Our teaching lab has a single-rail track and wants a self-propelled cart that carries an open cup of water along it without spilling.
We need one cart and one straight bench length of track, once a year.

1. Track: 15-series T-slot profile, 38.1 mm square, with an 8.13 mm slot in the middle of each face. Supports occupy the underside, so nothing may hang lower than 35 mm below the top face.
2. Slopes reach 19 degrees either way. Crests and dips have a radius of 600 mm at the top face, bends 750 mm at the centre line.
3. Cup: foot 52.4 mm, rim 87 mm, height 115 mm, 240 g when full.
4. Climb the steepest slope at 200 mm/s.
5. Keep the cup within 3 degrees of level at steady speed, and its water steady through starts and stops of 0.8 m/s².
6. Know the position to 2 mm over the bench length, even if the drive slips.
7. Bench length: at least 100 mm of travel between end stops. With the cart on it, everything fits a 550 mm shelf.
8. Run for 30 minutes on its own battery.
9. A stop button on the cart cuts power to all motion. With power off on a slope, the cart must not run away, and should stand still.
10. Survive brief 50 N knocks on whatever stands out, and a hand leaning on the cart's chassis with 100 N.
11. Cart at most 420 mm long, and within 120 mm of the track's middle on either side, bends included. Cart, bench rail and full cup together under 3 kg, to be carried in one hand.
12. Used indoors at room temperature.
13. Parts budget 400 dollars, with no money for tooling.

**Design reasoning**

**What the slope and the curves ask**

I allow 1.5 kg for the cart with a full cup. On 19 degrees that pulls back with 1.5 × 9.81 × sin 19° = 4.8 N. Soft tyres pressed on the rail add an estimated 3.5 N, so the drive must give 8.3 N at 200 mm/s, and 9.5 N while accelerating at 0.8 m/s².

At 200 mm/s over a 600 mm curve the slope changes by 0.2/0.6 rad/s, or 19 degrees a second. The tray must follow that. To lean into 0.8 m/s² it needs another 4.7 degrees, so 23.7 degrees each way; I provide 25.

**Two bogies under one deck**

A rigid cart with its guide rollers on the chassis is simpler, but fails in the bends. With wheels 256 mm apart, a 750 mm bend turns the track by asin(128/750) = 9.8 degrees at each end. Rollers paired 30 mm apart would then stand 2.6 mm out of line with their slots. So each end gets a bogie that rocks on a cross bolt in a yoke, and the yoke swivels on an upright kingpin under the deck. Swivel is 13 degrees each way, ended by a pin in a window of the deck. Pitch is 15 degrees; the sharpest dip takes asin(128/589) = 12.6.

**Holding on without reaching under the rail**

Rollers that grip the underside would meet the supports. Instead, four bevelled rollers on each bogie enter the side slots, and hold the cart both down and sideways. The lowest screw ends 29 mm below the top face.

The near rollers hang on hexagonal eccentric spacers with 0.4 mm of throw, which set the play. The far ones hang on plain spacers and fix the line. Each roller has two 623 bearings with a shim between the inner rings.

The tyres stand 12 mm from an axle 11 mm above the rail. That squeeze, less about 0.1 mm of give, loads each wheel with an estimated 28 N.

**A small wheel on the pivot axis**

The wheel turns on the bogie's own pivot, so rocking does not change its height. A 37 mm gear motor lies across the bogie and drives it by a GT2 belt, one to one. A lengthwise motor would need a right-angle gear.

The motor's rated 0.12 N m gives 0.12/0.011 = 10.9 N. A 30 mm wheel would leave 8.0 N, too little for the slope.

The driver leaves the motor about 9.5 V of the battery's 11.1 V. Free speed is then 270 mm/s and stall force 30 N, so at 8.3 N the cart runs at 270 × (1 − 8.3/30) = 195 mm/s. Grip, at a friction of 0.6, is 0.6 × (28 + 7) = 21 N; in a tight dip the squeeze falls to some 18 N, which leaves 15 N.

The other bogie's wheel is undriven and turns a 600-pulse encoder by a second belt. Drive slip stays out of the count, which is 69 mm/2,400 = 0.03 mm a step. A Hall sensor finds a magnet near each end of the bench travel and gives the home position.

**A driven tray, not a pendulum**

A free-hanging cup needs its pivot above its centre of mass, so taller brackets, and it would swing at every start. I drive the tray with a standard servo through a 14-tooth pinion and a 48-tooth sector. The tray's 50 degrees use 171 of the servo's 180, and 320 degrees a second become 93.

The load is light. A full cup tilted 25 degrees pulls with 2.4 N × 45 mm × sin 25° = 0.05 N m, against about 0.95 N m steady. The gain from the gears is finer angle. Dowels fix the mesh; its play of up to 0.43 mm at a 30 mm radius is 0.8 degree at the tray.

**A flat battery over the crest**

Two circuit boards and the battery hang under the deck, 37.5 mm above the rail. On the sharpest crest the rail rises 13.5 mm between the wheels. A pack 25 mm high on its 1 mm pad would leave 11.5 mm and strike. The 95 × 34 × 16 mm pack and its ties clear by about 7 mm.

**Materials and processes for one cart**

One set a year and no tooling money rule out moulds. Bogies, yokes, rollers, wheels, the encoder's and servo's mounts, brackets, lugs and gears are printed in PETG; holes for bushes, pins and spigots are reamed afterwards, and bearing seats bored. Flat faces and upward tunnels keep supports few.

The deck is laser-cut from 2.5 mm 5052-H32 aluminium, the feet from 2 mm. In steel the deck alone would weigh 0.22 kg more. The tray is 5 mm 6061-T6, with a milled cup seat, and the motor mount is milled from the same alloy. Bushes and wheel spacers are turned brass, roller spacers turned stainless steel. Motor, encoder, servo, driver, controller, battery and stop button are stock items.

**Where a hand or a knock lands**

A 100 N hand is worst over the deck's connector slot, 57 mm from the middle: 5,110 N mm over a section of 54 × 2.5²/6 mm³ gives 91 MPa, under the 193 MPa yield.

A 50 N push on a bracket's tip gives 50 × 54.8/18.1 = 151 MPa in the foot at its screw holes, even if one foot takes it all, against the same 193. A knock on the motor's far end puts 50 × 62 = 3,100 N mm into its mount's plate. Beside the gearbox window only some 10 mm of width remains at two screws. If the whole moment passed there it would make about 70 MPa, and a plate printed in PETG breaks at roughly 45. So this mount is milled from 6061-T6, which yields near 270 MPa but costs more. The screws in its foot run in tapped holes. The encoder is shorter, and its printed plate keeps some 16 mm beside the pilot's hole: 50 × 35/(16 × 4.5²/6) = 32 MPa. That is under 45, but prints vary, so it must be tested.

The stop button stands out too: 50 N on its head, 27 mm up, gives 50 × 27/(18.5 × 2.5²/6) = 70 MPa beside its hole in the deck, which the sheet bears. A knock on the tray's end puts 50 × 69/30 = 115 N on the gears' printed teeth, whose strength has still to be worked out.

**Leads that must move**

The motor leads have a loop of slack for pitch and swivel, and a tie on the motor's can keeps pull off the soldered tags. The encoder cable hangs in a loop beside the rail on its way to an in-line plug. The tilt sensor's ribbon loops down from the tray. No two sockets on a board match in series and poles, so plugs cannot be swapped within one board.

**Assembly and service**

Bearings, spacers and inserts go in first. Each belt is looped round its loose wheel before the pivot bushes enter the bearings. The motor and encoder mounts slide 1.5 mm each way to tension the belts; their screws are reached from below, with the cart off the rail. The deck is built up separately, then the tray is hung, then the bogies are bolted in. The cart rolls onto the rail's upper end, and a buffer closes it. The battery ties can be reopened.

**Check against the brief**

- Underside: met, 29 mm below the top face, with 35 allowed.
- Slopes and curves: met for each curve by itself, with 12.6 of 15 degrees in pitch and 9.8 of 13 in swivel. Missed where a crest lies within a bend: there the rail would strike the battery's plug, which hangs beside it, or in a bend the other way the signal board's supply leads, 12 mm up. Plug and leads on both sides must be tied up beside the pack, above 13.5 + 4 = 17.5 mm: the rail's rise and the sag of a pressed deck. Their way past the balance plug and the encoder cable has still to be worked out.
- Cup: met; the seat is 53 mm wide for a foot of 52.4.
- Speed: missed as the battery runs down, with 195 mm/s at 11.1 V and 180 at 10.5 V. A MOSFET driver losing at most 0.5 V must replace the present one: 270 × 10/9.5 − 270 × 8.3/30 = 209 mm/s at 10.5 V. One newton more drag than estimated takes 270/30 = 9 mm/s and uses that up, so the climb must be timed at 10.5 V. The module has still to be chosen, and its fixing and leads worked out.
- Level within 3 degrees: to be tested; gear play takes 0.8.
- Starts and stops: the tray's range suffices; spilling is to be tested.
- Position: resolution is ample, but the squeezed tyre's rolling radius needs calibration. To be tested.
- Bench length: met, 112 mm of travel between the buffers (100 asked), 98 mm of it between the magnets, and about 471 mm overall with the cart at either end, on a 550 mm shelf.
- Running time: 0.5 A for the motor and 1.6 A for a fully loaded 5 V supply draw 1.5 Ah in 43 minutes. To be tested.
- Stop: the button cuts both drives through the power board, whose switching parts are not drawn; to be tested. Standing still is missed: there is no holding brake. A relay shorts the motor, which resists with 0.11 N per mm/s, so the cart creeps at (4.8 − 3.5)/0.11 = 12 mm/s. I left a brake out to save cost and room; a spring-applied one must be added, holding at least 4.8 N × 11 mm = 0.053 N m at the wheel, and its room and current worked out.
- Knocks and hand: deck, bracket feet and motor mount hold by their sums; the encoder's mount, the tray's gears, yokes, rollers and saddles are to be tested.
- Size: met, about 372 mm long on the straight and 384 mm on the sharpest crest, where the bogies lean outward, and 99 mm to the far side in a bend; the limits are 420 and 120.
- Mass: met by estimate, 2.5 kg of the 3 kg with a full cup; the cart uses its whole allowance of 1.5 kg, and the bench rail with its fittings weighs 0.96 kg. The brake and the power board's undrawn parts come on top: each 0.1 kg of them adds 0.1 × 9.81 × sin 19° = 0.3 N on the slope and takes 3 mm/s from the climb.
- Indoor use: met at room temperature, as PETG softens only near 80 °C. A spill runs onto the electronics under the cup, so the lithium pack is shrunk into a thin closed sleeve, sealed round its leads, and all boards are lacquered with their sockets masked. Plugs and terminals stay open to water, so a spilled cup is to be tested.
- Budget: not costed. Printing, stock modules and flat sheet serve it; the motor mount, milled as a single piece, tells against it. All parts must be priced against the 400 dollars before release.

Three more spots are tight. A hand on the middle of a 2 mm deck would bend it by roughly 8 mm, which on the sharpest crest could press the battery ties onto the rail. A squeezed lithium pack can catch fire, so the deck is 2.5 mm thick: it bends 8 × (2/2.5)³ = 4 mm, within the 7 free. With yokes 6 mm thick the kingpin screws would end flush with their nuts, and longer screws would strike the bogies rocking below. The yokes are therefore 5.5 mm thick, and the screws pass their nuts by 0.5 mm. And the tray's end sweeps about 2 mm over the motor driver's supply leads, which are dressed down to the deck and held there by a strip of tape.

**What holds up the release**

The model that follows still lacks the brake, the new driver, the power board's switching parts, and the raised plug and leads. All four hold up its release, and so do the costing and all the tests named above.

design.py (build123d, millimetres) builds the pieces and their assembly, and ends with product, the parts list, where each made piece names the folder of its shop programs. Its other words: bodies: what moves as one, the first standing still; joins: how the copies of a body hold; joints: a tree, each at 0 in the pose drawn; stops: copies that meet at the end of a range; couples: gears, screws, belts and cables; cables: drawn only; order: each copy with the way it comes from, and how far; show: about six seconds of the product at work; stands: false if it is held, hung or bolted down; mounted: what a wall, door or bench holds; carries: the load of its use; yearly: how many are made in a year; spec: the ratings, loads, sizes and flows of such a product; drives: what moves each axis; tools: tool points with their payload. Part 1 of 3:

FILE: design.py
"""The a monorail cart whose servo keeps a cup of water level on a sloping track.

Cart coordinates: u runs uphill along the rail from the cart's middle, y across it, w up from the rail's top face.
Bogie coordinates: the origin is on the pivot, x points to the cart's nearer end, z is along w.
Tray coordinates: the origin is on the tray's pivot, z is up.
"""
import math

from build123d import *


# Rail: 15-series T-slot profile, 1.5 inch square, 18 inches long
SLOPE = 19
RAIL = 38.1
RAIL_LENGTH = 457.2
RAIL_START = -230  # u of the lower end
RAIL_CORNER = 3.2
RAIL_EDGE = 0.4  # chamfer round the outside of both sawn ends
SLOT_MOUTH = 8.13
LIP_RADIUS = 1
LIP = 4.2  # thickness of the slot's lips
SLOT_WIDTH = 20.6  # behind the lips
SLOT_FLOOR = 6.7  # from the rail's axis
RAIL_WEB = 2.3  # a slot's slanted side from the diagonal
RAIL_BORE = 6.65
BUFFER_U = (RAIL_START + 9, RAIL_START + RAIL_LENGTH - 9)  # in the far slot, one at each end
BUFFER = (15, 14, 6)  # diameter, length, thickness under its screw
SLOT_NUT = (4.5, 1.2)  # thickness behind the lips, height of its tongue between them
MARK_MAGNET = (5, 2, 5.2)  # end marks, sunk in the top slot: diameter, height, from their nut's screw
MARK_LEAD = 7  # the end sensor stands over a mark this far before a buffer is met
MARK_SCREW_L = 8
OFF_TRACK = 430  # where the cart lies when the upper buffer has been unscrewed and it has been rolled off by hand

# Holes for screws and heat-set inserts; plain nuts, set screws and screws in metal take a drop of thread lock
M3_CLEAR = 3.4
M4_CLEAR = 4.5
M3_INSERT = 4
M4_INSERT = 5
PIVOT_HOLE = 4.2  # close on an M4 pivot
COUNTERSINK = 6.9  # for ISO 10642 M3
LEAD_IN = 0.4
EDGE = 0.3  # chamfer on turned ends
PRESS = 0.03  # a reamed hole in plastic is this much under its pin or spigot
BEARING_PRESS = 0.07  # a bored seat in plastic is this much under its bearing
SEAT_RELIEF = 0.3  # the second bearing of a pair stops on its shim or spacer, this far short of its seat's floor, so that the bolt clamps inner rings only
M3_WASHER, M3_SHIM, M4_WASHER = (3.2, 7, 0.5), (3, 6, 0.5), (4.3, 9, 0.8)
SLIP = 0.03  # a hole that slips over a dowel is this much over it
M3_BORE = 3.1  # close on an M3 screw

# Bogie
BOGIE_U = 128
PIVOT_W = 11
BOGIE_PITCH = 15
BOGIE_SWIVEL = 13
SADDLE = [(-19.5, 23.2, 35.5, 6), (-13, 22.5, 35.3, 6), (-6.5, 21.8, 34.1, 5.5), (2, 21, 30.2, 5), (8, 20.3, 26.3, 4), (14, 19.7, 23.6, 3)]  # z, half length, half width, corner
SADDLE_BOTTOM, SADDLE_TOP = SADDLE[0][0], SADDLE[-1][0]
TUNNEL_Y = 20
TUNNEL_ROOF = 8
CROSS_WEB = (17.5, -8)  # ties the cheeks together before and behind the wheel: outer face, underside
SHELF_END = 46
RECESS_Y = 25
RECESS_RADIUS = 8.2
RECESS_ANGLE = 25
BELT_SLOT = (-9, 33.5, 4)  # x from, x to, half width
BELT_RAMP = (12, -5)  # from here the slot's floor rises with the belt's lower strand
MOUNT_SCREWS = [(23, 9.6), (30.5, 9.6)]
MOUNT_SINK = (7.4, 2.2)  # width and depth of the recess for their washers
TENSION = 1.5  # a mount slides this far each way
GUIDE = (15.5, 18.5, 1.5)  # a mount's tongue, which keeps it square on the shelf: y from, y to, depth
GUIDE_PLAY = 0.1  # each side
END_SENSOR = (10, 9, 1.2)  # width, height and thickness of its board, on the drive bogie's inner web
END_SENSOR_SEAT = 0.6
HALL_CHIP = (3, 4, 1.5)

# Guide rollers, on 623 bearings (3 x 10 x 4)
ROLLER_X = 15
ROLLER_Y = 29.9
ROLLER_Z = -PIVOT_W - RAIL / 2
ROLLER_D = 26
ROLLER_T = 12
ROLLER_RECESS = (15.5, 1)  # round the spacer
ROLLER_CONTACT = 11.2  # radius at which its bevels run on the slot's lips
ROLLER_BAND = 5
ROLLER_RIB_BORE = 8.6
ROLLER_LIP = (5.4, 1)  # centres the shim between the bearings: bore, thickness
ROLLER_BEARING = (3, 10, 4)
SHIM = (3, 5, 2)
ROLLER_STACK = ROLLER_BEARING[2] + SHIM[2] / 2  # from a roller's middle to a bearing's outer face
ROLLER_COUNTERBORE = 7
TEARDROP = (3.4, 9, 2)  # where a counterbore leaves the flank: half width, half height, z of its middle
ECCENTRIC = 0.4  # of the near spacers; the far ones are plain, and set the bogie's line
SPACER_AF = 12
SPACER_COLLAR = (5, 0.5)  # bears on the upper bearing's inner ring
SPACER_L = SADDLE_BOTTOM - ROLLER_Z - ROLLER_STACK
SPACER_H = SPACER_L - SPACER_COLLAR[1]
# The spigot is pressed through the cheek, and the screw's washer lands on its end: the clamp is all steel, and the fit keeps an eccentric's setting
SPIGOT_D, SPIGOT_H = 5, 9
ROLLER_SEAT_Z = SADDLE_BOTTOM + SPIGOT_H
THIN_SIDE_MARK = (2, 0.6)  # a drill's point: diameter, depth
MARK_ANGLE = 30

# Running wheel on 686 bearings (6 x 13 x 5), and its belt
WHEEL_HALF = 15
WHEEL_RIM = 10.2
WHEEL_ROOM = 25
WHEEL_BEARING = (6, 13, 5)
WHEEL_WEB_BORE = 10.5  # clear of the inner rings
WHEEL_WAIST = (8, 7)  # centres the spacer: bore, half length
TYRE_Y = 9.6
TYRE = (5, 3.9)  # width, thickness as stretched
TYRE_ROOT = 8.1
WHEEL_SPACER_D = 7.5
WHEEL_SPACER_L = 2 * (WHEEL_HALF - WHEEL_BEARING[2])
WHEEL_SPACER_OUTSIDE = [(WHEEL_SPACER_D - 2 * EDGE, WHEEL_SPACER_L), (WHEEL_SPACER_D, WHEEL_SPACER_L - EDGE), (WHEEL_SPACER_D, 0)]

# GT2 belts, 6 wide, on pulleys of 32 teeth
BELT_PITCH = 2
BELT_W = 6
BELT_BACK = 0.38
BELT_LAND = 0.25
BELT_TOOTH = [(0.2, 0.7), (0.45, 0.45), (0.6, 0)]
PULLEY_TEETH = 32
PITCH_R = PULLEY_TEETH * BELT_PITCH / (2 * math.pi)
GROOVE = (1.3, 1.1, 0.75)  # mouth, floor, depth
PULLEY_FACE = 7
PULLEY_FLANGE = (24.5, 1)
PULLEY_HUB = (16, 7)
SHAFT_D, SHAFT_FLAT = 6, 5.5
SET_SCREW_Y = PULLEY_FACE / 2 + PULLEY_FLANGE[1] + PULLEY_HUB[1] / 2

# Gear motor: 37 mm gearbox, six M3 on a 31 mm circle
MOTOR_CENTRES, MOTOR_ANGLE = 52, 49  # from the pivot to the shaft
MOTOR_FACE_Y = 19
GEARBOX = (37, 24)
MOTOR_CAN = (36, 38)
MOTOR_OFFSET, MOTOR_CLOCK = 7, 120  # from the gearbox's middle to the shaft, which stands midway between two screws
MOTOR_BOSS = (12, 6)
MOTOR_SHAFT_L = 22
MOTOR_RING = 31
MOTOR_BLACK_SCREWS = (210, 270)
MOTOR_BRIGHT_SCREWS = (330, 30, 90, 150)
MOTOR_PLATE = 5.1  # its screws may enter the gearbox by 3 at most
MOTOR_WINDOW = 24.5
MOTOR_TERMINALS = 11

# Encoder: 38 mm class, 20 mm pilot, three M3 on a 30 mm circle
ENCODER_CENTRES, ENCODER_ANGLE = 53, 43
ENCODER_FACE_Y = 20
ENCODER_BODY = (39, 35)
ENCODER_PILOT = (20, 5)
ENCODER_SHAFT_L = 20
ENCODER_RING = 30
ENCODER_SCREWS = (90, 210, 330)
ENCODER_PLATE = 4.5
GLAND_ANGLE, GLAND_BACK, GLAND_H = 142, 9, 9.5
MOUNT_R = 19
MOUNT_FOOT = (19, 34.5, 5, 7)  # x from, x to, y from, height

BUSH_HOLE, BUSH_D = 7, 6.92  # in the tray's lugs, reamed
PIVOT_BUSH_HOLE, PIVOT_BUSH_D = 7.5, 7.44  # in the bogie bodies, reamed
PIVOT_BUSH_NOSE = (5.98, 4.5)  # enters the wheel's bearing, and holds the wheel in line for the bolt
BUSH_BORE = 4.1
BUSH_FLANGE = (11, 0.8)
EAR_Y = (26, 32)
EAR_RADIUS = 7.2
EAR_TOP_HALF = 6.3
EAR_EDGE = 1.5
YOKE_Z = (21, 26.5)
TONGUE = (-29, 10)  # x of its tip, half width there
YOKE_SCREW_X = -20  # the kingpin
KINGPIN_HOLE, KINGPIN_D = 6, 5.94  # reamed
KINGPIN_FLANGE = (9, 0.8)
KINGPIN_END_PLAY = 0.3  # the yoke's printed thickness and the bush's length scatter by 0.2 together
KINGPIN_L = YOKE_Z[1] - YOKE_Z[0] + KINGPIN_END_PLAY + KINGPIN_FLANGE[1]
DOWEL_D, DOWEL_L = 3, 8
SWIVEL_PIN = (YOKE_SCREW_X, 8.6)  # ends the swivel in a window of the deck
SWIVEL_WINDOW = (round(DOWEL_D + 2 * SWIVEL_PIN[1] * math.sin(math.radians(BOGIE_SWIVEL)), 1), 4)
PIVOT_BUSH_L = EAR_Y[0] - WHEEL_HALF

# Deck: a lozenge
DECK_T = 2.5
DECK_UNDER = PIVOT_W + YOKE_Z[1]
DECK_TOP = DECK_UNDER + DECK_T
DECK_END = (116, 12)
DECK_WING = (25.5, 51.5)
STANDOFF_D, STANDOFF_L = 4.2, 5

# Stop button for a 16 mm panel hole, on a tab of the deck behind the far bracket
STOP_Y = 76
STOP_TAB = (13, 89)  # half width and y of the tab's end
STOP_HOLE = 16.2
STOP_BARREL = (16, 9.5)  # M16 x 1
STOP_COLLAR = (20, 5)
STOP_HEAD = (30, 14, 27)  # diameter, height, its top above the deck
STOP_STEM = 13.1
STOP_TRAVEL = 4
STOP_NUT = (20, 4)
STOP_DEEP = 28
STOP_BLOCK = (8.8, 17.8)
STOP_TAG = (2.8, 0.5, 6)
STOP_TAG_PITCH = (STOP_BLOCK[0], 13.3)

# Tray, lugs and brackets
TRAY_W = 88.5
TRAY_SWING = 25
TRAY_HALF = (69, 40)
TRAY_CORNER = 8
TRAY_T = 5
TRAY_TOP = -8
TRAY_UNDER = TRAY_TOP - TRAY_T
CUP_SEAT = (53, 2)
LUG_HALF = 10
LUG_TOP = 9.5
LUG_T = 5.5
LUG_FOOT = (28, 5)  # y of its inner end, thickness
LUG_SCREWS = (5, 33.5)
BRACKET_Y = 46.5
BRACKET_T = 5
BRACKET_TIP = 6.3
BRACKET_BOLT = 11.7  # above the deck
TRAY_BUSH_L = BRACKET_Y - TRAY_HALF[1] + 0.2
FOOT_HALF, FOOT_BASE, FOOT_HEIGHT, FOOT_BEND = 17, 16, 18, 2
FOOT_T = 2
FOOT_CORNER = 3
FOOT_SCREWS = (12, 35.5)

# Tray gears, and the standard servo (case 40.4 x 20, ear holes 49.5 x 10, spline 5.9 with 25 teeth)
MODULE = 1.25
SECTOR_TEETH = 48
PINION_TEETH = 14
SHIFT = 0.3
BACKLASH = 0.25  # the gears' centres are fixed by dowels to 0.25 each way, which leaves 0.07 to 0.43
GEAR_CENTRES = MODULE * (SECTOR_TEETH + PINION_TEETH) / 2
SECTOR_Y = (16.7, 24.7)
SECTOR_SCREW_X = 5.5
PINION_T = 8.8
PINION_FLANGE = 3
PINION_PIN = (6, 10)  # carries the pinion's outer end
PINION_BORE = 6.1
SERVO_CASE = (40.4, 20)
SERVO_EARS = (54.5, 2.5)
SERVO_HOLES = (49.5, 10)
SERVO_UP, SERVO_DOWN = 10, 26.7  # from the ears' underside
SERVO_COLLAR = (13, 1.6)
SERVO_AXIS_U = 10.1
SERVO_Y = -3.3  # the ears' underside
SERVO_W = TRAY_W - math.sqrt(GEAR_CENTRES**2 - SERVO_AXIS_U**2)
SPLINE = (5.9, 25, 3.8)
SPLINE_DEPTH, SPLINE_PLAY = 0.25, 0.02
SPLINE_TOP = SERVO_UP + SERVO_COLLAR[1] + SPLINE[2]
HORN = (20, 2)  # the servo's round horn: diameter and thickness of its disc
HORN_HUB = (8.3, 4.5)
HORN_Z = SERVO_UP + SERVO_COLLAR[1] + 0.5
HORN_SCREW_R = 7
HORN_SCREW = (2.2, 6.5)
HORN_PILOT = (1.8, 5)  # diameter, depth
PINION_Z = HORN_Z + HORN_HUB[1]
POST = (20.6, 29, 9)  # u from, u to, depth
POST_FLOOR = 1.5  # behind the inserts' holes
MOUNT_BAR = (25.5, 30.3, 6)  # y from, y to, height
GUSSET_END = 20.5
PIN_POST_R = 6.5
MOUNT_BAR_SCREWS = (25, 26)
MOUNT_DOWELS = (25.8, 13)

# Tilt sensor: GY-521 module, 16 x 21, two 3 mm holes 15 apart
SENSOR_X = 56.5
SENSOR_Y = 7
SENSOR_BOARD = (16, 21, 1.2)
SENSOR_HOLES = [(-5.5, -7.5), (-5.5, 7.5)]
HOLDER_T = 2
HOLDER_SCREW_Y = -11

# Modules, boards and battery
TAPE_THICK, TAPE_THIN = 3, 1.5
DRIVER_U, DRIVER_SIZE = -83, 43  # L298N module
CONTROLLER_U, CONTROLLER_SIZE = 66, (38, 31)
CONTROLLER_HEADER_U = 54
BOARD_T = 1.6
BOARD_W = DECK_TOP - STANDOFF_L
POWER_U, POWER_SIZE = -67, (38, 58)
POWER_MIDDLE = (0, -4)  # its far edge stands out beyond the deck's, with the main switch
POWER_HOLES = [(x, y) for x in (-15, 15) for y in (-20, 20)]
BATTERY_TERMINAL = (-15, 7)
DRIVER_PLUG, FEED_PLUG, BRAKE_PLUG, STOP_PLUG = (-2.75, 16.5), (11.5, 12), (7, -28.6), (-4.5, -22.2)
MAIN_SWITCH = (-7, -30.3)
SERVICE_HEADER = (0, 22.5)
SIGNAL_U, SIGNAL_SIZE = 71, (24, 54)
SIGNAL_HOLES = [(7.5, 18.5), (-7.5, -18.5)]
ENCODER_PLUG, SUPPLY_PLUG, BRIDGE_PLUG, SENSOR_PLUG = [(3.5, y) for y in (10.8, 3.6, -3.6, -10.8)]
SERVO_PLUG, END_PLUG, LINK_PLUG = (-4.5, 18.5), (4.5, -18), (-8, 0)
PLUG_H, SMALL_PLUG_H = 9.8, 8  # JST XH and PH, with the plug in; no two sockets of a board are alike in series and poles
SMALL_PITCH = 2  # JST PH
LINK_WAYS = 13
T_PLUG = (-37, 29, 7)  # it hangs on the pack's short leads, beside pack and rail, where a crest passes it by
INLINE_PLUG = (18, -25)
NEAR_TIE, FAR_TIE = (-35, -43), (80, 23.2)  # their slots in the deck
TIE_REACH = 9  # from a slot to the wires beside the deck's edge
MOTOR_TIE = (55, 212)  # behind the gearbox's face, angle at which it holds the leads
BATTERY_U, BATTERY_SIZE = 2, (95, 34, 16)
BATTERY_PAD = 1
BATTERY_GUARD = (50, 3, 14)  # the pack's protection board, under its wrap on the far side
BALANCE_PLUG = (-12, 27, 24)  # it hangs on its leads, for the charger
BATTERY_BOTTOM = DECK_UNDER - BATTERY_PAD - BATTERY_SIZE[2]
TIE_U = 34
TIE = (3.6, 1.2)

# Cup: radius and height of its outside, from the foot to under the rim
CUP = [(26.2, 0), (26.8, 10.5), (28.2, 11.5), (38.5, 100), (39.6, 109), (41, 112)]
CUP_RIM = (42, 113, 1.3)
CUP_WALL = 0.4
CUP_FLOOR = 9.5
CUP_TICKS = [17.5, 25.5, 35.5, 44.5, 51.5] + [57.5 + 3.4 * k for k in range(12)]
WATER_LEVEL = 60


def polar(radius, angle):
    return radius * math.cos(math.radians(angle)), radius * math.sin(math.radians(angle))


def tangent_point(radius, x, y):
    """Where a line from (x, y) touches a circle about the origin, on its +x side."""
    turn = math.degrees(math.acos(radius / math.hypot(x, y)))
    return polar(radius, math.degrees(math.atan2(y, x)) - math.copysign(turn, y))


MOTOR_SHAFT = polar(MOTOR_CENTRES, MOTOR_ANGLE)
MOTOR_MIDDLE = tuple(a - b for a, b in zip(MOTOR_SHAFT, polar(MOTOR_OFFSET, MOTOR_CLOCK)))
ENCODER_MIDDLE = polar(ENCODER_CENTRES, ENCODER_ANGLE)
ROLLER_HOLES = [(x * ROLLER_X, y * ROLLER_Y) for y in (-1, 1) for x in (-1, 1)]
YOKE_SCREW_HOLES = [(s * (BOGIE_U + YOKE_SCREW_X), 0) for s in (1, -1)]
SWIVEL_WINDOWS = [(s * (BOGIE_U + SWIVEL_PIN[0]), s * SWIVEL_PIN[1]) for s in (1, -1)]
DOWEL_HOLES = [(x * MOUNT_DOWELS[0], MOUNT_DOWELS[1]) for x in (-1, 1)]
FOOT_HOLES = [(x * FOOT_SCREWS[0], y * FOOT_SCREWS[1]) for y in (-1, 1) for x in (-1, 1)]
BAR_HOLES = [(x * MOUNT_BAR_SCREWS[0], MOUNT_BAR_SCREWS[1]) for x in (-1, 1)]
STANDOFF_HOLES = [(POWER_U + x, -y) for x, y in POWER_HOLES] + [(SIGNAL_U + x, -y) for x, y in SIGNAL_HOLES]
TIE_SLOTS = [(x * TIE_U, y * (BATTERY_SIZE[1] + TIE[1]) / 2) for x in (-1, 1) for y in (-1, 1)]
TIE_SLOT = (5, 2.4)
HEADER_SLOT = (7, 21)
SERVO_LEAD_HOLE = (43, -24, 12)  # u, y, diameter; the servo's plug passes through it
GROMMET = (8, 16, 2)  # bore, flange, flange's thickness
LUG_HOLES = [(x * LUG_SCREWS[0], y * LUG_SCREWS[1]) for y in (-1, 1) for x in (-1, 1)]
SECTOR_HOLES = [(x * SECTOR_SCREW_X, sum(SECTOR_Y) / 2) for x in (-1, 1)]
EAR_HOLES = [(x * SERVO_HOLES[0] / 2, z * SERVO_HOLES[1] / 2) for x in (-1, 1) for z in (-1, 1)]
HORN_HOLES = [(x * HORN_SCREW_R, 0) for x in (-1, 1)]
END_SENSOR_X = END_SENSOR_SEAT - CROSS_WEB[0]  # the back of its board
REACH = BOGIE_U + ROLLER_X + ROLLER_D / 2 + BUFFER[0] / 2  # from the cart's middle to a buffer that its outermost roller meets
TRAVEL = (round(BUFFER_U[0] + REACH, 1), round(BUFFER_U[1] - REACH, 1))
MARK_U = [BOGIE_U + END_SENSOR_X - END_SENSOR[2] - HALL_CHIP[0] / 2 + end - math.copysign(MARK_LEAD, end) for end in TRAVEL]


def block(x0, x1, y0, y1, z0, z1, mode=Mode.ADD):
    with Locations(((x0 + x1) / 2, (y0 + y1) / 2, (z0 + z1) / 2)):
        Box(x1 - x0, y1 - y0, z1 - z0, mode=mode)


def rod(d, z0, z1, mode=Mode.ADD):
    with Locations((0, 0, (z0 + z1) / 2)):
        Cylinder(d / 2, z1 - z0, mode=mode)


def bore(d, z0, z1, lead=(0, 0)):
    """A hole along z, with a lead-in chamfer at its lower and upper mouth."""
    rod(d, z0, z1, Mode.SUBTRACT)
    if lead[0]:
        with Locations((0, 0, z0 + lead[0] / 2)):
            Cone(d / 2 + lead[0], d / 2, lead[0], mode=Mode.SUBTRACT)
    if lead[1]:
        with Locations((0, 0, z1 - lead[1] / 2)):
            Cone(d / 2, d / 2 + lead[1], lead[1], mode=Mode.SUBTRACT)


def section(*points):
    """Half the section of a round piece: (radius, z)."""
    with BuildSketch(Plane.XZ) as half:
        Polygon(*points, align=None)
    return half.sketch


def hexagon(across_flats, z, turn=0):
    with BuildSketch(Plane.XY.offset(z)) as outline:
        RegularPolygon(across_flats / 2, 6, major_radius=False, rotation=turn)
    return outline.sketch


ACROSS = Rot(-90, 0, 0)  # z along +y
FACING = Rot(90, 0, 0)  # z along -y, y up
FLIP = Rot(180, 0, 0)
ROUND = Rot(0, 0, 180)


# ---------------------------------------------------------------- rail


def rail_section():
    half, behind = RAIL / 2, RAIL / 2 - LIP
    side = [(SLOT_FLOOR - RAIL_WEB, SLOT_FLOOR), (SLOT_WIDTH / 2, SLOT_WIDTH / 2 + RAIL_WEB), (SLOT_WIDTH / 2, behind), (SLOT_MOUTH / 2, behind), (SLOT_MOUTH / 2, half + 1)]
    with BuildSketch() as profile:
        RectangleRounded(RAIL, RAIL, RAIL_CORNER)
        with PolarLocations(0, 4):
            Polygon(*side, *[(-x, y) for x, y in side[::-1]], align=None, mode=Mode.SUBTRACT)
        fillet([v for v in profile.vertices() if max(abs(v.X), abs(v.Y)) < half - 0.1 or min(abs(v.X), abs(v.Y)) < SLOT_MOUTH], LIP_RADIUS)
        Circle(RAIL_BORE / 2, mode=Mode.SUBTRACT)
    return profile.sketch


def make_rail():
    with BuildPart() as rail:
        with BuildSketch(Plane.YZ):
            RectangleRounded(RAIL, RAIL, RAIL_CORNER)
        extrude(amount=RAIL_LENGTH)
        chamfer(rail.edges().filter_by(Axis.X, reverse=True), RAIL_EDGE)
        extrude(Plane.YZ * rail_section(), RAIL_LENGTH, dir=(1, 0, 0), mode=Mode.INTERSECT)
    return rail.part


# ---------------------------------------------------------------- bogies


def guide_section(x, play=0):
    """A mount's tongue, or with play the shelf's groove for it; one flank slopes, to print clean."""
    y0, y1, depth = GUIDE[0] - play, GUIDE[1] + play, GUIDE[2] + 3 * play
    with BuildSketch(Plane.YZ.offset(x)) as guide:
        Polygon((y0, SADDLE_TOP), (y0, SADDLE_TOP - depth), (y1 - depth, SADDLE_TOP - depth), (y1, SADDLE_TOP), align=None)
    return guide.sketch


def make_bogie_body():
    (web, under), room, (slot0, slot1, slot_half) = CROSS_WEB, WHEEL_HALF + 1, BELT_SLOT
    with BuildPart() as body:
        for z, length, width, corner in SADDLE:
            with BuildSketch(Plane.XY.offset(z)):
                RectangleRounded(2 * length, 2 * width, corner)
        loft()
        fillet(body.faces().sort_by(Axis.Z)[0].edges(), 1.5)
        block(-30, 30, -TUNNEL_Y, TUNNEL_Y, SADDLE_BOTTOM, TUNNEL_ROOF, Mode.SUBTRACT)
        block(-web, web, -TUNNEL_Y, TUNNEL_Y, under, TUNNEL_ROOF)
        block(ROLLER_X, SHELF_END, -TUNNEL_Y, TUNNEL_Y, TUNNEL_ROOF, SADDLE_TOP)
        # V recesses in which the yoke's ears rock
        x, z = polar(RECESS_RADIUS, -RECESS_ANGLE)
        mouth = x + (SADDLE_TOP + 1 - z) * math.tan(math.radians(RECESS_ANGLE))
        with BuildSketch(Plane.XZ.offset(RECESS_Y), Plane.XZ.offset(-RECESS_Y - 12)):
            with BuildLine():
                Polyline((x, z), (mouth, SADDLE_TOP + 1), (-mouth, SADDLE_TOP + 1), (-x, z))
                ThreePointArc((-x, z), (0, -RECESS_RADIUS), (x, z))
            make_face()
        extrude(amount=12, dir=(0, -1, 0), mode=Mode.SUBTRACT)
        # Room for the wheel, open below, the belt's slot and the end sensor's seat
        block(-WHEEL_ROOM / 2, WHEEL_ROOM / 2, -room, room, under, 0, Mode.SUBTRACT)
        with Locations(ACROSS):
            rod(WHEEL_ROOM, -room, room, Mode.SUBTRACT)
            bore(PIVOT_BUSH_HOLE, -RECESS_Y, RECESS_Y, (LEAD_IN, LEAD_IN))
        with BuildSketch(Plane.XZ):
            Polygon((slot0, SADDLE_TOP), (slot0, BELT_RAMP[1]), BELT_RAMP, (slot1, SADDLE_TOP), align=None)
        extrude(amount=slot_half, both=True, mode=Mode.SUBTRACT)
        block(-web, END_SENSOR_X, -END_SENSOR[0] / 2 - 0.2, END_SENSOR[0] / 2 + 0.2, under, under + END_SENSOR[1], Mode.SUBTRACT)
        # Roller screws: the counterbores run out of the flanks as teardrops, whose lips are blunt enough to print
        with Locations(*ROLLER_HOLES):
            bore(ROLLER_COUNTERBORE, ROLLER_SEAT_Z, SADDLE_TOP)
            bore(SPIGOT_D - PRESS, SADDLE_BOTTOM, ROLLER_SEAT_Z, (LEAD_IN, 0))
        with BuildSketch(Plane.XZ.offset(ROLLER_Y), Plane.XZ.offset(-ROLLER_Y - ROLLER_COUNTERBORE)):
            with Locations((-ROLLER_X, TEARDROP[2]), (ROLLER_X, TEARDROP[2])):
                Ellipse(*TEARDROP[:2])
        extrude(amount=ROLLER_COUNTERBORE, dir=(0, -1, 0), mode=Mode.SUBTRACT)
        extrude(guide_section(SHELF_END, GUIDE_PLAY), SHELF_END - MOUNT_FOOT[0] + TENSION, dir=(-1, 0, 0), mode=Mode.SUBTRACT)
        # Sunk slot in the shelf, along which the mount slides to tighten the belt
        (x0, y), (x1, _) = MOUNT_SCREWS
        for width, depth in ((M3_CLEAR, SADDLE_TOP - TUNNEL_ROOF), MOUNT_SINK):
            with BuildSketch(Plane.XY.offset(TUNNEL_ROOF)):
                with Locations(((x0 + x1) / 2, y)):
                    SlotCenterToCenter(x1 - x0 + 2 * TENSION, width)
            extrude(amount=depth, mode=Mode.SUBTRACT)
    return body.part


def make_yoke():
    under, top = YOKE_Z
    tip, half = TONGUE
    x, z = tangent_point(EAR_RADIUS, EAR_TOP_HALF, top)
    with BuildPart() as yoke:
        with BuildSketch(Plane.XZ):
            with BuildLine():
                Polyline((x, z), (EAR_TOP_HALF, top), (-EAR_TOP_HALF, top), (-x, z))
                ThreePointArc((-x, z), (0, -EAR_RADIUS), (x, z))
            make_face()
        extrude(amount=EAR_Y[1], both=True)
        fillet([e for e in yoke.edges() if abs(e.center().Y) > EAR_Y[1] - 0.01 and e.center().Z < top - 0.01], EAR_EDGE)
        block(-10, 10, -EAR_Y[0], EAR_Y[0], -10, under, Mode.SUBTRACT)
        with BuildSketch(Plane.XY.offset(under)) as tongue:
            Polygon((tip, -half), (-EAR_TOP_HALF, 2 * EAR_EDGE - EAR_Y[1]), (0, -EAR_Y[0]), (0, EAR_Y[0]), (-EAR_TOP_HALF, EAR_Y[1] - 2 * EAR_EDGE), (tip, half), align=None)
            fillet(tongue.vertices().group_by(Axis.X)[0], 3)
        extrude(amount=top - under)
        block(-3, 10, -BELT_SLOT[2], BELT_SLOT[2], under, top, Mode.SUBTRACT)  # the belt's upper strand passes here
        with Locations(ACROSS):
            bore(PIVOT_HOLE, -EAR_Y[1], EAR_Y[1], (LEAD_IN, LEAD_IN))
        with Locations((YOKE_SCREW_X, 0)):
            bore(KINGPIN_HOLE, under, top, (LEAD_IN, 0))
        with Locations(SWIVEL_PIN):
            bore(DOWEL_D - PRESS, under, top, (LEAD_IN, LEAD_IN))
    return yoke.part


def make_guide_roller():
    r, h, band = ROLLER_D / 2, ROLLER_T / 2, ROLLER_BAND / 2
    seat, rib = (ROLLER_BEARING[1] - BEARING_PRESS) / 2, SHIM[2] / 2
    upper = [(r, band), (r - h + band, h), (ROLLER_RIB_BORE / 2, h), (ROLLER_RIB_BORE / 2, ROLLER_LIP[1] / 2), (ROLLER_LIP[0] / 2, ROLLER_LIP[1] / 2)]
    with BuildPart() as roller:
        revolve(section(*upper, *[(x, -z) for x, z in upper[::-1]]), Axis.Z)
        bore(ROLLER_RECESS[0], h - ROLLER_RECESS[1], h)
        bore(2 * seat, rib - SEAT_RELIEF, h - ROLLER_RECESS[1], (0, LEAD_IN))  # bearing seats
        bore(2 * seat, -h, -rib, (LEAD_IN, 0))
    return roller.part


def spacer_ends(offset):
    """A roller spacer's spigot, and its collar and bore, which lie so far off the spigot's axis."""
    with Locations((offset, 0)):
        rod(SPACER_COLLAR[0], -SPACER_L, -SPACER_H)
    rod(SPIGOT_D, 0, SPIGOT_H - EDGE / 2)
    with Locations((0, 0, SPIGOT_H - EDGE / 4)):
        Cone(SPIGOT_D / 2, SPIGOT_D / 2 - EDGE / 2, EDGE / 2)
    with Locations((offset, 0)):
        bore(M3_BORE, -SPACER_L, SPIGOT_H)


def make_plain_spacer():
    with BuildPart() as spacer:
        rod(SPACER_AF, -SPACER_H, 0)
        spacer_ends(0)
    return spacer.part


def make_eccentric_spacer():
    with BuildPart() as spacer:
        extrude(hexagon(SPACER_AF, 0), -SPACER_H)
        spacer_ends(ECCENTRIC)
        with Locations(Pos(*polar(SPACER_AF / 2, MARK_ANGLE), -SPACER_H / 2) * Rot(0, 0, MARK_ANGLE) * Rot(0, 90, 0)):
            Cone(0, THIN_SIDE_MARK[0] / 2, THIN_SIDE_MARK[1], align=(Align.CENTER, Align.CENTER, Align.MAX), mode=Mode.SUBTRACT)
    return spacer.part


def belt_grooves():
    """The 32 grooves of a GT2 pulley; one lies on the x axis."""
    mouth, floor, depth = GROOVE
    tip = PITCH_R - BELT_LAND
    with BuildSketch() as grooves:
        Circle(PULLEY_FLANGE[0])
        Circle(tip, mode=Mode.SUBTRACT)
        with PolarLocations(tip, PULLEY_TEETH):
            Polygon((0.3, mouth / 2), (-depth + 0.25, floor / 2), (-depth, floor / 4), (-depth, -floor / 4), (-depth + 0.25, -floor / 2), (0.3, -mouth / 2), align=None)
    return grooves.sketch


def make_running_wheel():
    # Two tyre grooves with the belt's pulley between them; their flanks slope, to print clean
    seat, flank = (WHEEL_BEARING[1] - BEARING_PRESS) / 2, WHEEL_RIM - TYRE_ROOT
    floor, web, waist, waist_half = TYRE[0] / 2, WHEEL_WEB_BORE / 2, WHEEL_WAIST[0] / 2, WHEEL_WAIST[1]
    root, face, shoulder = PITCH_R - BELT_LAND - GROOVE[2] - 0.1, PULLEY_FACE / 2, WHEEL_SPACER_L / 2
    upper = [(WHEEL_RIM, TYRE_Y - floor - flank), (TYRE_ROOT, TYRE_Y - floor), (TYRE_ROOT, TYRE_Y + floor), (WHEEL_RIM, TYRE_Y + floor + flank), (WHEEL_RIM, WHEEL_HALF)]
    upper += [(web, WHEEL_HALF), (web, waist_half + web - waist), (waist, waist_half)]
    with BuildPart() as track:
        extrude(belt_grooves(), face + 2, both=True)
        revolve(section((root, -face), (root + 2, -face - 2), (root + 2, face + 2), (root, face)), Axis.Z, mode=Mode.INTERSECT)
    with BuildPart() as wheel:
        revolve(section(*upper, *[(x, -z) for x, z in upper[::-1]]), Axis.Z)
        add(track.part, mode=Mode.SUBTRACT)
        bore(2 * seat, shoulder, WHEEL_HALF, (0, LEAD_IN))
        bore(2 * seat, -WHEEL_HALF, SEAT_RELIEF - shoulder, (LEAD_IN, 0))
    return wheel.part


def bush_outside(d, length, flange):
    """(diameter, z) from the barrel's tip back to the flange, which lies on z = 0."""
    return [(d - 2 * EDGE, length), (d, length - EDGE), (d, flange[1]), flange, (flange[0], 0)]


PIVOT_BUSH_OUTSIDE = bush_outside(PIVOT_BUSH_NOSE[0], PIVOT_BUSH_L + PIVOT_BUSH_NOSE[1], (PIVOT_BUSH_D, PIVOT_BUSH_L))[:-1] + bush_outside(PIVOT_BUSH_D, PIVOT_BUSH_L, BUSH_FLANGE)[2:]
TRAY_BUSH_OUTSIDE = bush_outside(BUSH_D, TRAY_BUSH_L, BUSH_FLANGE)
KINGPIN_OUTSIDE = bush_outside(KINGPIN_D, KINGPIN_L, KINGPIN_FLANGE)


def sleeve(outside, inside=BUSH_BORE):
    length = outside[0][1]
    with BuildPart() as turned:
        revolve(section(*[(d / 2, z) for d, z in outside], (0, 0), (0, length)), Axis.Z)
        bore(inside, 0, length, (EDGE, EDGE))
    return turned.part


def make_pivot_bush():
    return sleeve(PIVOT_BUSH_OUTSIDE)


def make_tray_bush():
    return sleeve(TRAY_BUSH_OUTSIDE)


def make_kingpin_bush():
    return sleeve(KINGPIN_OUTSIDE, M3_BORE)  # the yoke's screw clamps it to the deck, and the yoke swivels on it


def make_wheel_spacer():
    return sleeve(WHEEL_SPACER_OUTSIDE)  # between the wheel's inner rings


def mount_foot(face_y, hole=M3_INSERT):
    """The foot on which a mount slides along the shelf, with two holes for inserts or tapped."""
    left, right, inner, height = MOUNT_FOOT
    block(left, right, inner, face_y, SADDLE_TOP, SADDLE_TOP + height)
    with Locations(*MOUNT_SCREWS):
        bore(hole, SADDLE_TOP, SADDLE_TOP + height)


def mount_outline(middle, face_y):
    x, z = middle
    touch_x, touch_z = tangent_point(MOUNT_R, SHELF_END - x, SADDLE_TOP - z)  # no inner corner, so that a cutter can follow the outline
    with BuildSketch(Plane.XZ.offset(-face_y)) as outline:
        with Locations(middle):
            Circle(MOUNT_R)
        Polygon((x - MOUNT_R, z), (MOUNT_FOOT[0], SADDLE_TOP), (SHELF_END, SADDLE_TOP), (x + touch_x, z + touch_z), align=None)
    return outline.sketch


def make_motor_mount():
    with BuildPart() as mount:
        extrude(mount_outline(MOTOR_MIDDLE, MOTOR_FACE_Y), MOTOR_PLATE, dir=(0, -1, 0))
        mount_foot(MOTOR_FACE_Y, 3)  # tapped M3
        extrude(guide_section(SHELF_END), SHELF_END - MOUNT_FOOT[0], dir=(-1, 0, 0))
        with BuildSketch(Plane.XZ.offset(-MOTOR_FACE_Y)):
            with Locations(MOTOR_SHAFT):
                Circle(MOTOR_BOSS[0] / 2 + 0.2)
            with Locations(MOTOR_MIDDLE):
                Circle(MOTOR_WINDOW / 2)
                with Locations(*[polar(MOTOR_RING / 2, a) for a in MOTOR_BLACK_SCREWS + MOTOR_BRIGHT_SCREWS]):
                    Circle(M3_CLEAR / 2)
        extrude(amount=MOTOR_PLATE, dir=(0, -1, 0), mode=Mode.SUBTRACT)
    return mount.part


def make_encoder_mount():
    with BuildPart() as mount:
        extrude(mount_outline(ENCODER_MIDDLE, ENCODER_FACE_Y), ENCODER_PLATE, dir=(0, -1, 0))
        mount_foot(ENCODER_FACE_Y)
        extrude(guide_section(SHELF_END), SHELF_END - MOUNT_FOOT[0], dir=(-1, 0, 0))
        with Locations(Pos(ENCODER_MIDDLE[0], ENCODER_FACE_Y, ENCODER_MIDDLE[1]) * FACING):
            bore(ENCODER_PILOT[0] + 0.2, 0, ENCODER_PLATE, (LEAD_IN, 0))
            with Locations(*[polar(ENCODER_RING / 2, a) for a in ENCODER_SCREWS]):
                bore(M3_CLEAR, 0, ENCODER_PLATE)
    return mount.part


# ---------------------------------------------------------------- deck and tray


def deck_outline():
    near, far = [DECK_END, DECK_WING], [DECK_END, DECK_WING, STOP_TAB]
    return far + [(-x, y) for x, y in far[::-1]] + [(-x, -y) for x, y in near] + [(x, -y) for x, y in near[::-1]]


def make_deck():
    with BuildPart() as deck:
        with BuildSketch():
            Polygon(*deck_outline(), align=None)
            with Locations(*FOOT_HOLES, *BAR_HOLES):
                Circle(M3_CLEAR / 2, mode=Mode.SUBTRACT)
            with Locations(*YOKE_SCREW_HOLES):
                Circle(M3_BORE / 2, mode=Mode.SUBTRACT)
            with Locations(*SWIVEL_WINDOWS):
                Rectangle(*SWIVEL_WINDOW, mode=Mode.SUBTRACT)
            with Locations((0, STOP_Y)):
                Circle(STOP_HOLE / 2, mode=Mode.SUBTRACT)
            with Locations(*DOWEL_HOLES):
                Circle((DOWEL_D + SLIP) / 2, mode=Mode.SUBTRACT)
            with Locations(*STANDOFF_HOLES):
                Circle(STANDOFF_D / 2, mode=Mode.SUBTRACT)
            with Locations(SERVO_LEAD_HOLE[:2]):
                Circle(SERVO_LEAD_HOLE[2] / 2, mode=Mode.SUBTRACT)
            with Locations(*TIE_SLOTS, NEAR_TIE, FAR_TIE):
                Rectangle(*TIE_SLOT, mode=Mode.SUBTRACT)
            with Locations((CONTROLLER_HEADER_U, 0)):
                Rectangle(*HEADER_SLOT, mode=Mode.SUBTRACT)
        extrude(amount=DECK_T)
    return deck.part


def tray_outline():
    (x, y), c = TRAY_HALF, TRAY_CORNER
    upper = [(x, y - c), (x - c, y), (c - x, y), (-x, y - c)]
    return upper + [(-a, -b) for a, b in upper]


def make_tray():
    floor = TRAY_T - CUP_SEAT[1]
    with BuildPart() as tray:
        with BuildSketch():
            Polygon(*tray_outline(), align=None)
        extrude(amount=TRAY_T)
        bore(CUP_SEAT[0], floor, TRAY_T, (0, LEAD_IN))
        with Locations(*LUG_HOLES):
            bore(3, 0, TRAY_T)  # tapped M3
        with Locations(*SECTOR_HOLES):
            bore(M3_CLEAR, 0, floor, (0, (COUNTERSINK - M3_CLEAR) / 2))
        with Locations((SENSOR_X, HOLDER_SCREW_Y)):
            bore(M4_CLEAR, 0, TRAY_T)
    return tray.part


def make_tray_lug():
    inner, (toe, foot) = TRAY_HALF[1], LUG_FOOT
    with BuildPart() as lug:
        block(-LUG_HALF, LUG_HALF, inner, inner + LUG_T, TRAY_UNDER - foot, LUG_TOP)
        block(-LUG_HALF, LUG_HALF, toe, inner, TRAY_UNDER - foot, TRAY_UNDER)
        fillet(lug.edges().filter_by(Axis.X).group_by(Axis.Z)[0].sort_by(Axis.Y)[-1], 2)
        with Locations(ACROSS):
            bore(BUSH_HOLE, inner, inner + LUG_T, (0, LEAD_IN))
        with Locations(*LUG_HOLES[2:]):
            bore(M3_CLEAR, TRAY_UNDER - foot, TRAY_UNDER)
    return lug.part


def make_tray_bracket():
    height, half = TRAY_W - DECK_TOP, DECK_WING[0]
    x, y = tangent_point(BRACKET_TIP, half, -height)
    with BuildPart() as bracket:
        with BuildSketch():
            with BuildLine():
                Polyline((-x, height + y), (-half, 0), (half, 0), (x, height + y))
                ThreePointArc((x, height + y), (0, height + BRACKET_TIP), (-x, height + y))
            make_face()
        extrude(amount=BRACKET_T)
        chamfer(bracket.edges().group_by(Axis.Z)[-1], 0.5)
        with Locations((0, height), (0, BRACKET_BOLT)):
            bore(PIVOT_HOLE, 0, BRACKET_T, (LEAD_IN, 0))
    return bracket.part


def make_bracket_foot():
    # An angle behind the bracket, which the bracket's lower bolt clamps; its back lies on y = 0
    with BuildPart() as foot:
        with BuildSketch(Plane.YZ) as angle:
            Polygon((0, 0), (0, FOOT_HEIGHT), (-FOOT_T, FOOT_HEIGHT), (-FOOT_T, FOOT_T), (-FOOT_BASE, FOOT_T), (-FOOT_BASE, 0), align=None)
            fillet(angle.vertices().sort_by_distance((0, 0, 0))[0], FOOT_BEND + FOOT_T)
            fillet(angle.vertices().sort_by_distance((-FOOT_T, FOOT_T, 0))[0], FOOT_BEND)
        extrude(amount=FOOT_HALF, both=True)
        chamfer(foot.edges().filter_by(Axis.Y).group_by(Axis.Z)[-1], FOOT_CORNER)
        with Locations(*[(x, y - BRACKET_Y) for x, y in FOOT_HOLES[2:]]):
            bore(M3_CLEAR, 0, FOOT_T)
        with Locations(Pos(0, 0, BRACKET_BOLT) * FACING):
            bore(M4_CLEAR, 0, FOOT_T)
    return foot.part


def gear_outline(teeth, shift, first):
    """Involute teeth of 20 degrees; the first stands at that angle."""
    pressure, pitch = math.radians(20), MODULE * teeth / 2
    base, root, tip = pitch * math.cos(pressure), pitch + MODULE * (shift - 1.25), pitch + MODULE * (shift + 1)
    involute = lambda a: math.tan(a) - a
    thick = (MODULE * (math.pi / 2 + 2 * shift * math.tan(pressure)) - BACKLASH / 2) / (2 * pitch)
    half = lambda r: math.degrees(thick + involute(pressure) - involute(math.acos(min(base / r, 1))))
    start = max(base, root)
    radii = [start + (tip - start) * f for f in (0, 0.15, 0.4, 0.7, 1)]
    with BuildSketch() as gear:
        with BuildLine():
            for k in range(teeth):
                a, step = first + 360 * k / teeth, 360 / teeth
                for side in (-1, 1):
                    Spline(*[polar(r, a + side * half(r)) for r in radii])
                    if root < start:
                        Line(polar(root, a + side * half(start)), polar(start, a + side * half(start)))
                ThreePointArc(polar(tip, a - half(tip)), polar(tip, a), polar(tip, a + half(tip)))
                ThreePointArc(polar(root, a + half(start)), polar(root, a + step / 2), polar(root, a + step - half(start)))
        make_face()
    return gear.sketch


SECTOR_FIRST = -90 + 180 / SECTOR_TEETH
MESH_ANGLE = SLOPE - math.degrees(math.acos(SERVO_AXIS_U / GEAR_CENTRES))  # of the line of centres, on the tray
PINION_TURN = MESH_ANGLE - SLOPE + 180 - (SECTOR_FIRST - MESH_ANGLE) * SECTOR_TEETH / PINION_TEETH + 180 / PINION_TEETH


def make_tray_sector():
    thick = SECTOR_Y[1] - SECTOR_Y[0]
    with BuildPart() as sector:
        extrude(gear_outline(SECTOR_TEETH, -SHIFT, SECTOR_FIRST), thick, dir=(0, 0, 1))
        block(-40, 40, TRAY_UNDER, 40, 0, thick, Mode.SUBTRACT)
        with Locations(*[Pos(x, TRAY_UNDER, thick / 2) * FACING for x, _ in SECTOR_HOLES]):
            bore(M3_INSERT, 0, 7.5)
    return sector.part


def spline_outline(z, play=0):
    d, teeth, _ = SPLINE
    with BuildSketch(Plane.XY.offset(z)) as spline:
        Polygon(*[polar(d / 2 + play - SPLINE_DEPTH * (k % 2), 180 * k / teeth) for k in range(2 * teeth)], align=None)
    return spline.sketch


def make_servo_pinion():
    # Its flange is screwed to the servo's horn, in line with two teeth; its outer end runs on the mount's pin
    top = PINION_FLANGE + PINION_T
    with BuildPart() as pinion:
        extrude(gear_outline(PINION_TEETH, SHIFT, 0), top, dir=(0, 0, 1))
        rod(MODULE * (PINION_TEETH + 2 + 2 * SHIFT) + 0.2, 0, PINION_FLANGE)
        bore(PINION_BORE, 0, top, (LEAD_IN, LEAD_IN))
        with Locations(*HORN_HOLES):
            bore(HORN_PILOT[0], 0, HORN_PILOT[1])
    return pinion.part


def make_servo_mount():
    # Two posts behind the servo's ears, tied by a bar behind the pinion, which carries the pinion's pin; it stands on z = 0
    (inner, outer, depth), (bar0, bar1, bar) = POST, MOUNT_BAR
    face, middle = SERVO_Y + SERVO_EARS[1], SERVO_W - DECK_TOP
    top = middle + SERVO_HOLES[1] / 2
    with BuildPart() as mount:
        with BuildSketch(Plane.XZ.offset(-face)):
            with Locations(((inner + outer) / 2, top)):
                Circle((outer - inner) / 2)
                Rectangle(outer - inner, top, align=(Align.CENTER, Align.MAX))
        extrude(amount=depth, dir=(0, 1, 0))
        with BuildSketch(Plane.YZ.offset(inner + 2)):
            Polygon((face + depth, 0), (GUSSET_END, 0), (GUSSET_END, bar), (face + depth, top), align=None)
        extrude(amount=outer - inner - 2, dir=(1, 0, 0))
        block(inner, outer, face + depth, bar0, 0, bar)
        mirror(about=Plane.YZ)
        block(-outer, outer, bar0, bar1, 0, bar)
        with BuildSketch(Plane.XZ.offset(-bar0)):
            with Locations((SERVO_AXIS_U, middle)):
                Circle(PIN_POST_R)
                Rectangle(2 * PIN_POST_R, middle, align=(Align.CENTER, Align.MAX))
        extrude(amount=bar1 - bar0, dir=(0, 1, 0))
        with Locations(Pos(SERVO_AXIS_U, 0, middle) * ACROSS):
            bore(PINION_PIN[0] - PRESS, bar0, bar1, (0, LEAD_IN))
        with Locations(*[Pos(x, face, middle + z) * ACROSS for x, z in EAR_HOLES]):
            bore(M4_INSERT, 0, depth - POST_FLOOR)
        with Locations(*BAR_HOLES):
            bore(M3_CLEAR, 0, bar)
        with Locations(*DOWEL_HOLES):
            bore(DOWEL_D - PRESS, 0, top, (LEAD_IN, 0))
    return mount.part


def make_sensor_holder():
    (x, y, thick), screw = SENSOR_BOARD, HOLDER_SCREW_Y - SENSOR_Y
    with BuildPart() as holder:  # keeps the sensor off the metal tray
        with BuildSketch():
            Rectangle(x, y)
            with Locations((0, screw / 2)):
                SlotCenterToCenter(-screw, x, rotation=90)
        extrude(amount=HOLDER_T)
        with Locations(*SENSOR_HOLES):
            rod(2.8, HOLDER_T, HOLDER_T + thick + 0.4)
        with Locations((0, screw)):
            bore(M4_CLEAR, 0, HOLDER_T)
    return holder.part


def bare_board(size, holes, middle=(0, 0)):
    with BuildPart() as board:
        with BuildSketch():
            with Locations(middle):
                Rectangle(*size)
            with Locations(*holes):
                Circle(1.6, mode=Mode.SUBTRACT)
        extrude(amount=BOARD_T)
    return board.part


def make_power_board():
    return bare_board(POWER_SIZE, POWER_HOLES, POWER_MIDDLE)


def make_signal_board():
    return bare_board(SIGNAL_SIZE, SIGNAL_HOLES)


# ---------------------------------------------------------------- bought units


def d_shaft(start, length, flat_length):
    """A 6 mm shaft along z with its flat toward +x."""
    with BuildPart() as shaft:
        rod(SHAFT_D, start, length)
        chamfer(shaft.edges().group_by(Axis.Z)[-1], 0.5)
        block(SHAFT_FLAT - SHAFT_D / 2, SHAFT_D, -SHAFT_D, SHAFT_D, length - flat_length, length, Mode.SUBTRACT)
    return shaft.part

def make_gear_motor():
    # The gearbox's face lies on z = 0, about its middle
    (box_d, box_l), (can_d, can_l) = GEARBOX, MOTOR_CAN
    end = -box_l - can_l
    with BuildPart() as motor:
        rod(can_d, end, -box_l)
        fillet(motor.edges().group_by(Axis.Z)[0], 1.5)
        rod(box_d - 0.6, -box_l, 0)
        rod(box_d, -3, 0)
        rod(box_d, -box_l, 1.5 - box_l)
        rod(10, end - 2.5, end)
        with Locations((0, MOTOR_TERMINALS), (0, -MOTOR_TERMINALS)):
            block(-1.5, 1.5, -0.3, 0.3, end - 5, end)
        with PolarLocations(MOTOR_RING / 2, 6, 30):
            bore(3, -4, 0)
        with Locations(polar(MOTOR_OFFSET, MOTOR_CLOCK)):
            rod(MOTOR_BOSS[0], 0, MOTOR_BOSS[1])
            bore(SHAFT_D + 0.06, -6, MOTOR_BOSS[1])
    return motor.part


def make_motor_shaft():
    return d_shaft(-5.9, MOTOR_SHAFT_L, 15)


def make_encoder():
    d, length = ENCODER_BODY
    with BuildPart() as encoder:
        rod(d, -length, -3)
        fillet(encoder.edges().group_by(Axis.Z)[0], 1.2)
        rod(d - 1, -3, 0)
        rod(ENCODER_PILOT[0], 0, ENCODER_PILOT[1])
        bore(SHAFT_D + 0.06, -8, ENCODER_PILOT[1])
        with Locations(*[polar(ENCODER_RING / 2, a) for a in ENCODER_SCREWS]):
            bore(3, -6, 0)
        with Locations(GLAND_SEAT):
            bore(8, -3, 1)
    return encoder.part


GLAND_SEAT = Pos(*polar(ENCODER_BODY[0] / 2, GLAND_ANGLE), GLAND_BACK - ENCODER_BODY[1]) * Rot(0, 0, GLAND_ANGLE) * Rot(0, 90, 0)


def make_encoder_gland():
    with BuildPart() as gland:
        rod(8, -3, 3.5)
        extrude(hexagon(11, 0, 30), 2.5)
        extrude(hexagon(11, 3, 10), 4.5)
        revolve(section((0, 7.5), (5.4, 7.5), (3.8, GLAND_H), (0, GLAND_H)), Axis.Z)
        bore(4.6, 3, GLAND_H)
    return gland.part


def make_encoder_shaft():
    return d_shaft(-7.9, ENCODER_SHAFT_L, 13)


def make_pulley():
    # The teeth are centred on z = 0, the hub lies toward -z
    (flange, thick), (hub, hub_l), half = PULLEY_FLANGE, PULLEY_HUB, PULLEY_FACE / 2
    with BuildPart() as pulley:
        rod(flange, -half - thick, half + thick)
        extrude(belt_grooves(), half, both=True, mode=Mode.SUBTRACT)
        rod(hub, -half - thick - hub_l, -half)
        revolve(section((7.5, half + thick), (7.8, half + thick - 0.3), (8.1, half + thick)), Axis.Z, mode=Mode.SUBTRACT)  # where the flange is swaged on
        bore(SHAFT_D + 0.02, -half - thick - hub_l, half + thick, (LEAD_IN, LEAD_IN))
        with Locations(*[Pos(0, 0, -SET_SCREW_Y) * Rot(0, 0, a) * Rot(0, 90, 0) for a in (0, 90)]):
            bore(4, 0, hub / 2)
    return pulley.part


def make_belt(centres):
    """In place on two equal pulleys: one about the origin, one at x = centres."""
    wrap = math.pi * PITCH_R

    def along(s, out):
        s %= 2 * (centres + wrap)
        side = 1 if s < centres + wrap else -1
        s %= centres + wrap
        turn = max(s - centres, 0) / PITCH_R
        x, y = min(s, centres) - centres / 2 + (PITCH_R + out) * math.sin(turn), (PITCH_R + out) * math.cos(turn)
        return centres / 2 + side * x, side * y

    tooth = [(-s, h) for s, h in BELT_TOOTH[::-1]] + BELT_TOOTH
    with BuildPart() as belt:
        with BuildSketch():
            with Locations((centres / 2, 0)):
                SlotCenterToCenter(centres, 2 * (PITCH_R + BELT_BACK))
            Polygon(*[along((k + 0.5) * BELT_PITCH + s, -BELT_LAND - h) for k in range(centres + PULLEY_TEETH) for s, h in tooth][::-1], align=None, mode=Mode.SUBTRACT)
        extrude(amount=BELT_W / 2, both=True)
    return belt.part


def make_tyre():
    width, thick = TYRE
    return make_ring(2 * TYRE_ROOT, 2 * (TYRE_ROOT + thick), -width / 2, width / 2)


def make_servo():
    # The ears' underside lies on z = 0, the output's axis is z, the longer end lies toward -x
    (length, width), (ears, ear_t), (collar, collar_h) = SERVO_CASE, SERVO_EARS, SERVO_COLLAR
    with BuildPart() as servo:
        with Locations((-SERVO_AXIS_U, 0)):
            block(-length / 2, length / 2, -width / 2, width / 2, -SERVO_DOWN, SERVO_UP)
        fillet(servo.edges().filter_by(Axis.Z), 1)
        with BuildSketch(Plane.XY.offset(5), Plane.XY.offset(-20)):  # seams between lid, middle and floor
            with Locations((-SERVO_AXIS_U, 0)):
                Rectangle(length + 1, width + 1)
                RectangleRounded(length - 0.5, width - 0.5, 0.8, mode=Mode.SUBTRACT)
        extrude(amount=0.3, mode=Mode.SUBTRACT)
        with BuildSketch():
            with Locations((-SERVO_AXIS_U, 0)):
                RectangleRounded(ears, width, 1.6)
                with Locations(*EAR_HOLES):
                    Circle(2.2, mode=Mode.SUBTRACT)
        extrude(amount=ear_t)
        rod(collar, SERVO_UP, SERVO_UP + collar_h)
        with Locations((-8, 0)):
            rod(10, SERVO_UP, SERVO_UP + collar_h)
        bore(SPLINE[0] + 0.1, SERVO_UP - 2, SERVO_UP + collar_h)
        with Locations((-SERVO_AXIS_U, 0)):
            with GridLocations(length - 6, width - 6, 2, 2):  # the case's own screws
                bore(3.6, -SERVO_DOWN, 1 - SERVO_DOWN)
        block(length / 2 - SERVO_AXIS_U, length / 2 - SERVO_AXIS_U + 0.7, -2.5, 2.5, 2.5 - SERVO_DOWN, 5.5 - SERVO_DOWN)  # the lead's sleeve
    return servo.part


def make_servo_output():
    with BuildPart() as output:
        rod(SPLINE[0], SERVO_UP - 1.9, SPLINE_TOP - SPLINE[2])
        extrude(spline_outline(SPLINE_TOP), -SPLINE[2])
        bore(3, SPLINE_TOP - 5.4, SPLINE_TOP)
    return output.part


def make_servo_horn():
    with BuildPart() as horn:  # its socket is blind, and the screw clamps its web on the spline's end
        rod(HORN_HUB[0], HORN_Z, PINION_Z)
        rod(HORN[0], PINION_Z - HORN[1], PINION_Z)
        extrude(spline_outline(HORN_Z, SPLINE_PLAY), SPLINE_TOP - HORN_Z, mode=Mode.SUBTRACT)
        bore(M3_BORE, SPLINE_TOP, PINION_Z)
        with PolarLocations(HORN_SCREW_R, 4):
            bore(HORN_SCREW[0] + 0.1, PINION_Z - HORN[1], PINION_Z)
    return horn.part


def make_driver_board():
    half = DRIVER_SIZE / 2
    with BuildPart() as board:
        block(-half, half, -half, half, 0, BOARD_T)
        with GridLocations(37, 37, 2, 2):
            bore(3, 0, BOARD_T)
    return board.part


def make_driver_heat_sink():
    with BuildPart() as sink:
        block(-20.5, -4.5, -11.5, 11.5, BOARD_T, BOARD_T + 26)
        with GridLocations(0, 4.3, 1, 5):
            block(-20.5, -8, -1.4, 1.4, BOARD_T, BOARD_T + 26, Mode.SUBTRACT)
        block(-4.5, 0, -10, 10, BOARD_T + 3, BOARD_T + 14)  # the bridge chip
    return sink.part


def terminal_block(ways):
    """Screw terminals of 5 mm pitch along x, with the wires' mouths toward -y."""
    half = 2.5 * ways
    with BuildPart() as terminal:
        with BuildSketch(Plane.YZ):
            Polygon((-3.8, 0), (3.8, 0), (3.8, 6.5), (2.6, 10), (-2.6, 10), (-3.8, 6.5), align=None)
        extrude(amount=half, both=True)
        with GridLocations(5, 0, ways, 1):
            bore(3.6, 8.5, 10)
            block(-1.7, 1.7, -3.8, 0, 1.6, 5.2, Mode.SUBTRACT)
    return terminal.part


def make_driver_capacitor():
    with BuildPart() as capacitor:
        rod(8, 0, 9)
        fillet(capacitor.edges().group_by(Axis.Z)[-1], 0.6)
    return capacitor.part


def make_driver_header():
    with BuildPart() as header:  # with the plug of the control lead on it
        block(-1.3, 1.3, -5.1, 5.1, 0, 2.5)
        block(-1.2, 1.2, -5, 5, 2.5, 9)
    return header.part


def make_controller():
    (x, y), header = CONTROLLER_SIZE, CONTROLLER_HEADER_U - CONTROLLER_U
    with BuildPart() as board:
        with BuildSketch():
            RectangleRounded(x, y, 3)
        extrude(amount=1.2)
        block(-8.5, 17, -9, 9, 1.2, 2)  # radio module
        with Locations((header, 0)):
            block(-2.5, 2.5, -8.9, 8.9, -2.5, 0)  # pin header, through the deck
            block(-2.6, 2.6, -9, 9, -20, -2.5)  # with its plug
    return board.part


def make_controller_shield():
    with BuildPart() as shield:
        block(-8, 9.5, -8, 8, 2, 4.4)
        fillet(shield.edges().group_by(Axis.Z)[-1], 0.4)
    return shield.part


def make_controller_socket():
    x = -CONTROLLER_SIZE[0] / 2
    with BuildPart() as socket:  # micro USB, with room for an angled plug
        block(x - 0.5, x + 5.2, -3.8, 3.8, 1.2, 3.9)
        block(x - 0.5, x + 4, -3.45, 3.45, 1.6, 3.5, Mode.SUBTRACT)
    return socket.part


def make_sensor():
    x, y, thick = SENSOR_BOARD
    with BuildPart() as sensor:
        block(-x / 2, x / 2, -y / 2, y / 2, 0, thick)
        with Locations(*SENSOR_HOLES):
            bore(3, 0, thick)
        block(-3, 1, -2, 2, thick, thick + 0.9)
        block(x / 2 - 2.7, x / 2 - 0.2, -6.4, 6.4, thick, thick + 2)  # angled header
        block(x / 2 - 1.8, x / 2, -5.5, 5.5, thick + 2, thick + 3.2)
        block(x / 2, x / 2 + 14, -6.4, 6.4, thick + 1.4, thick + 3.9)  # with its plug
    return sensor.part
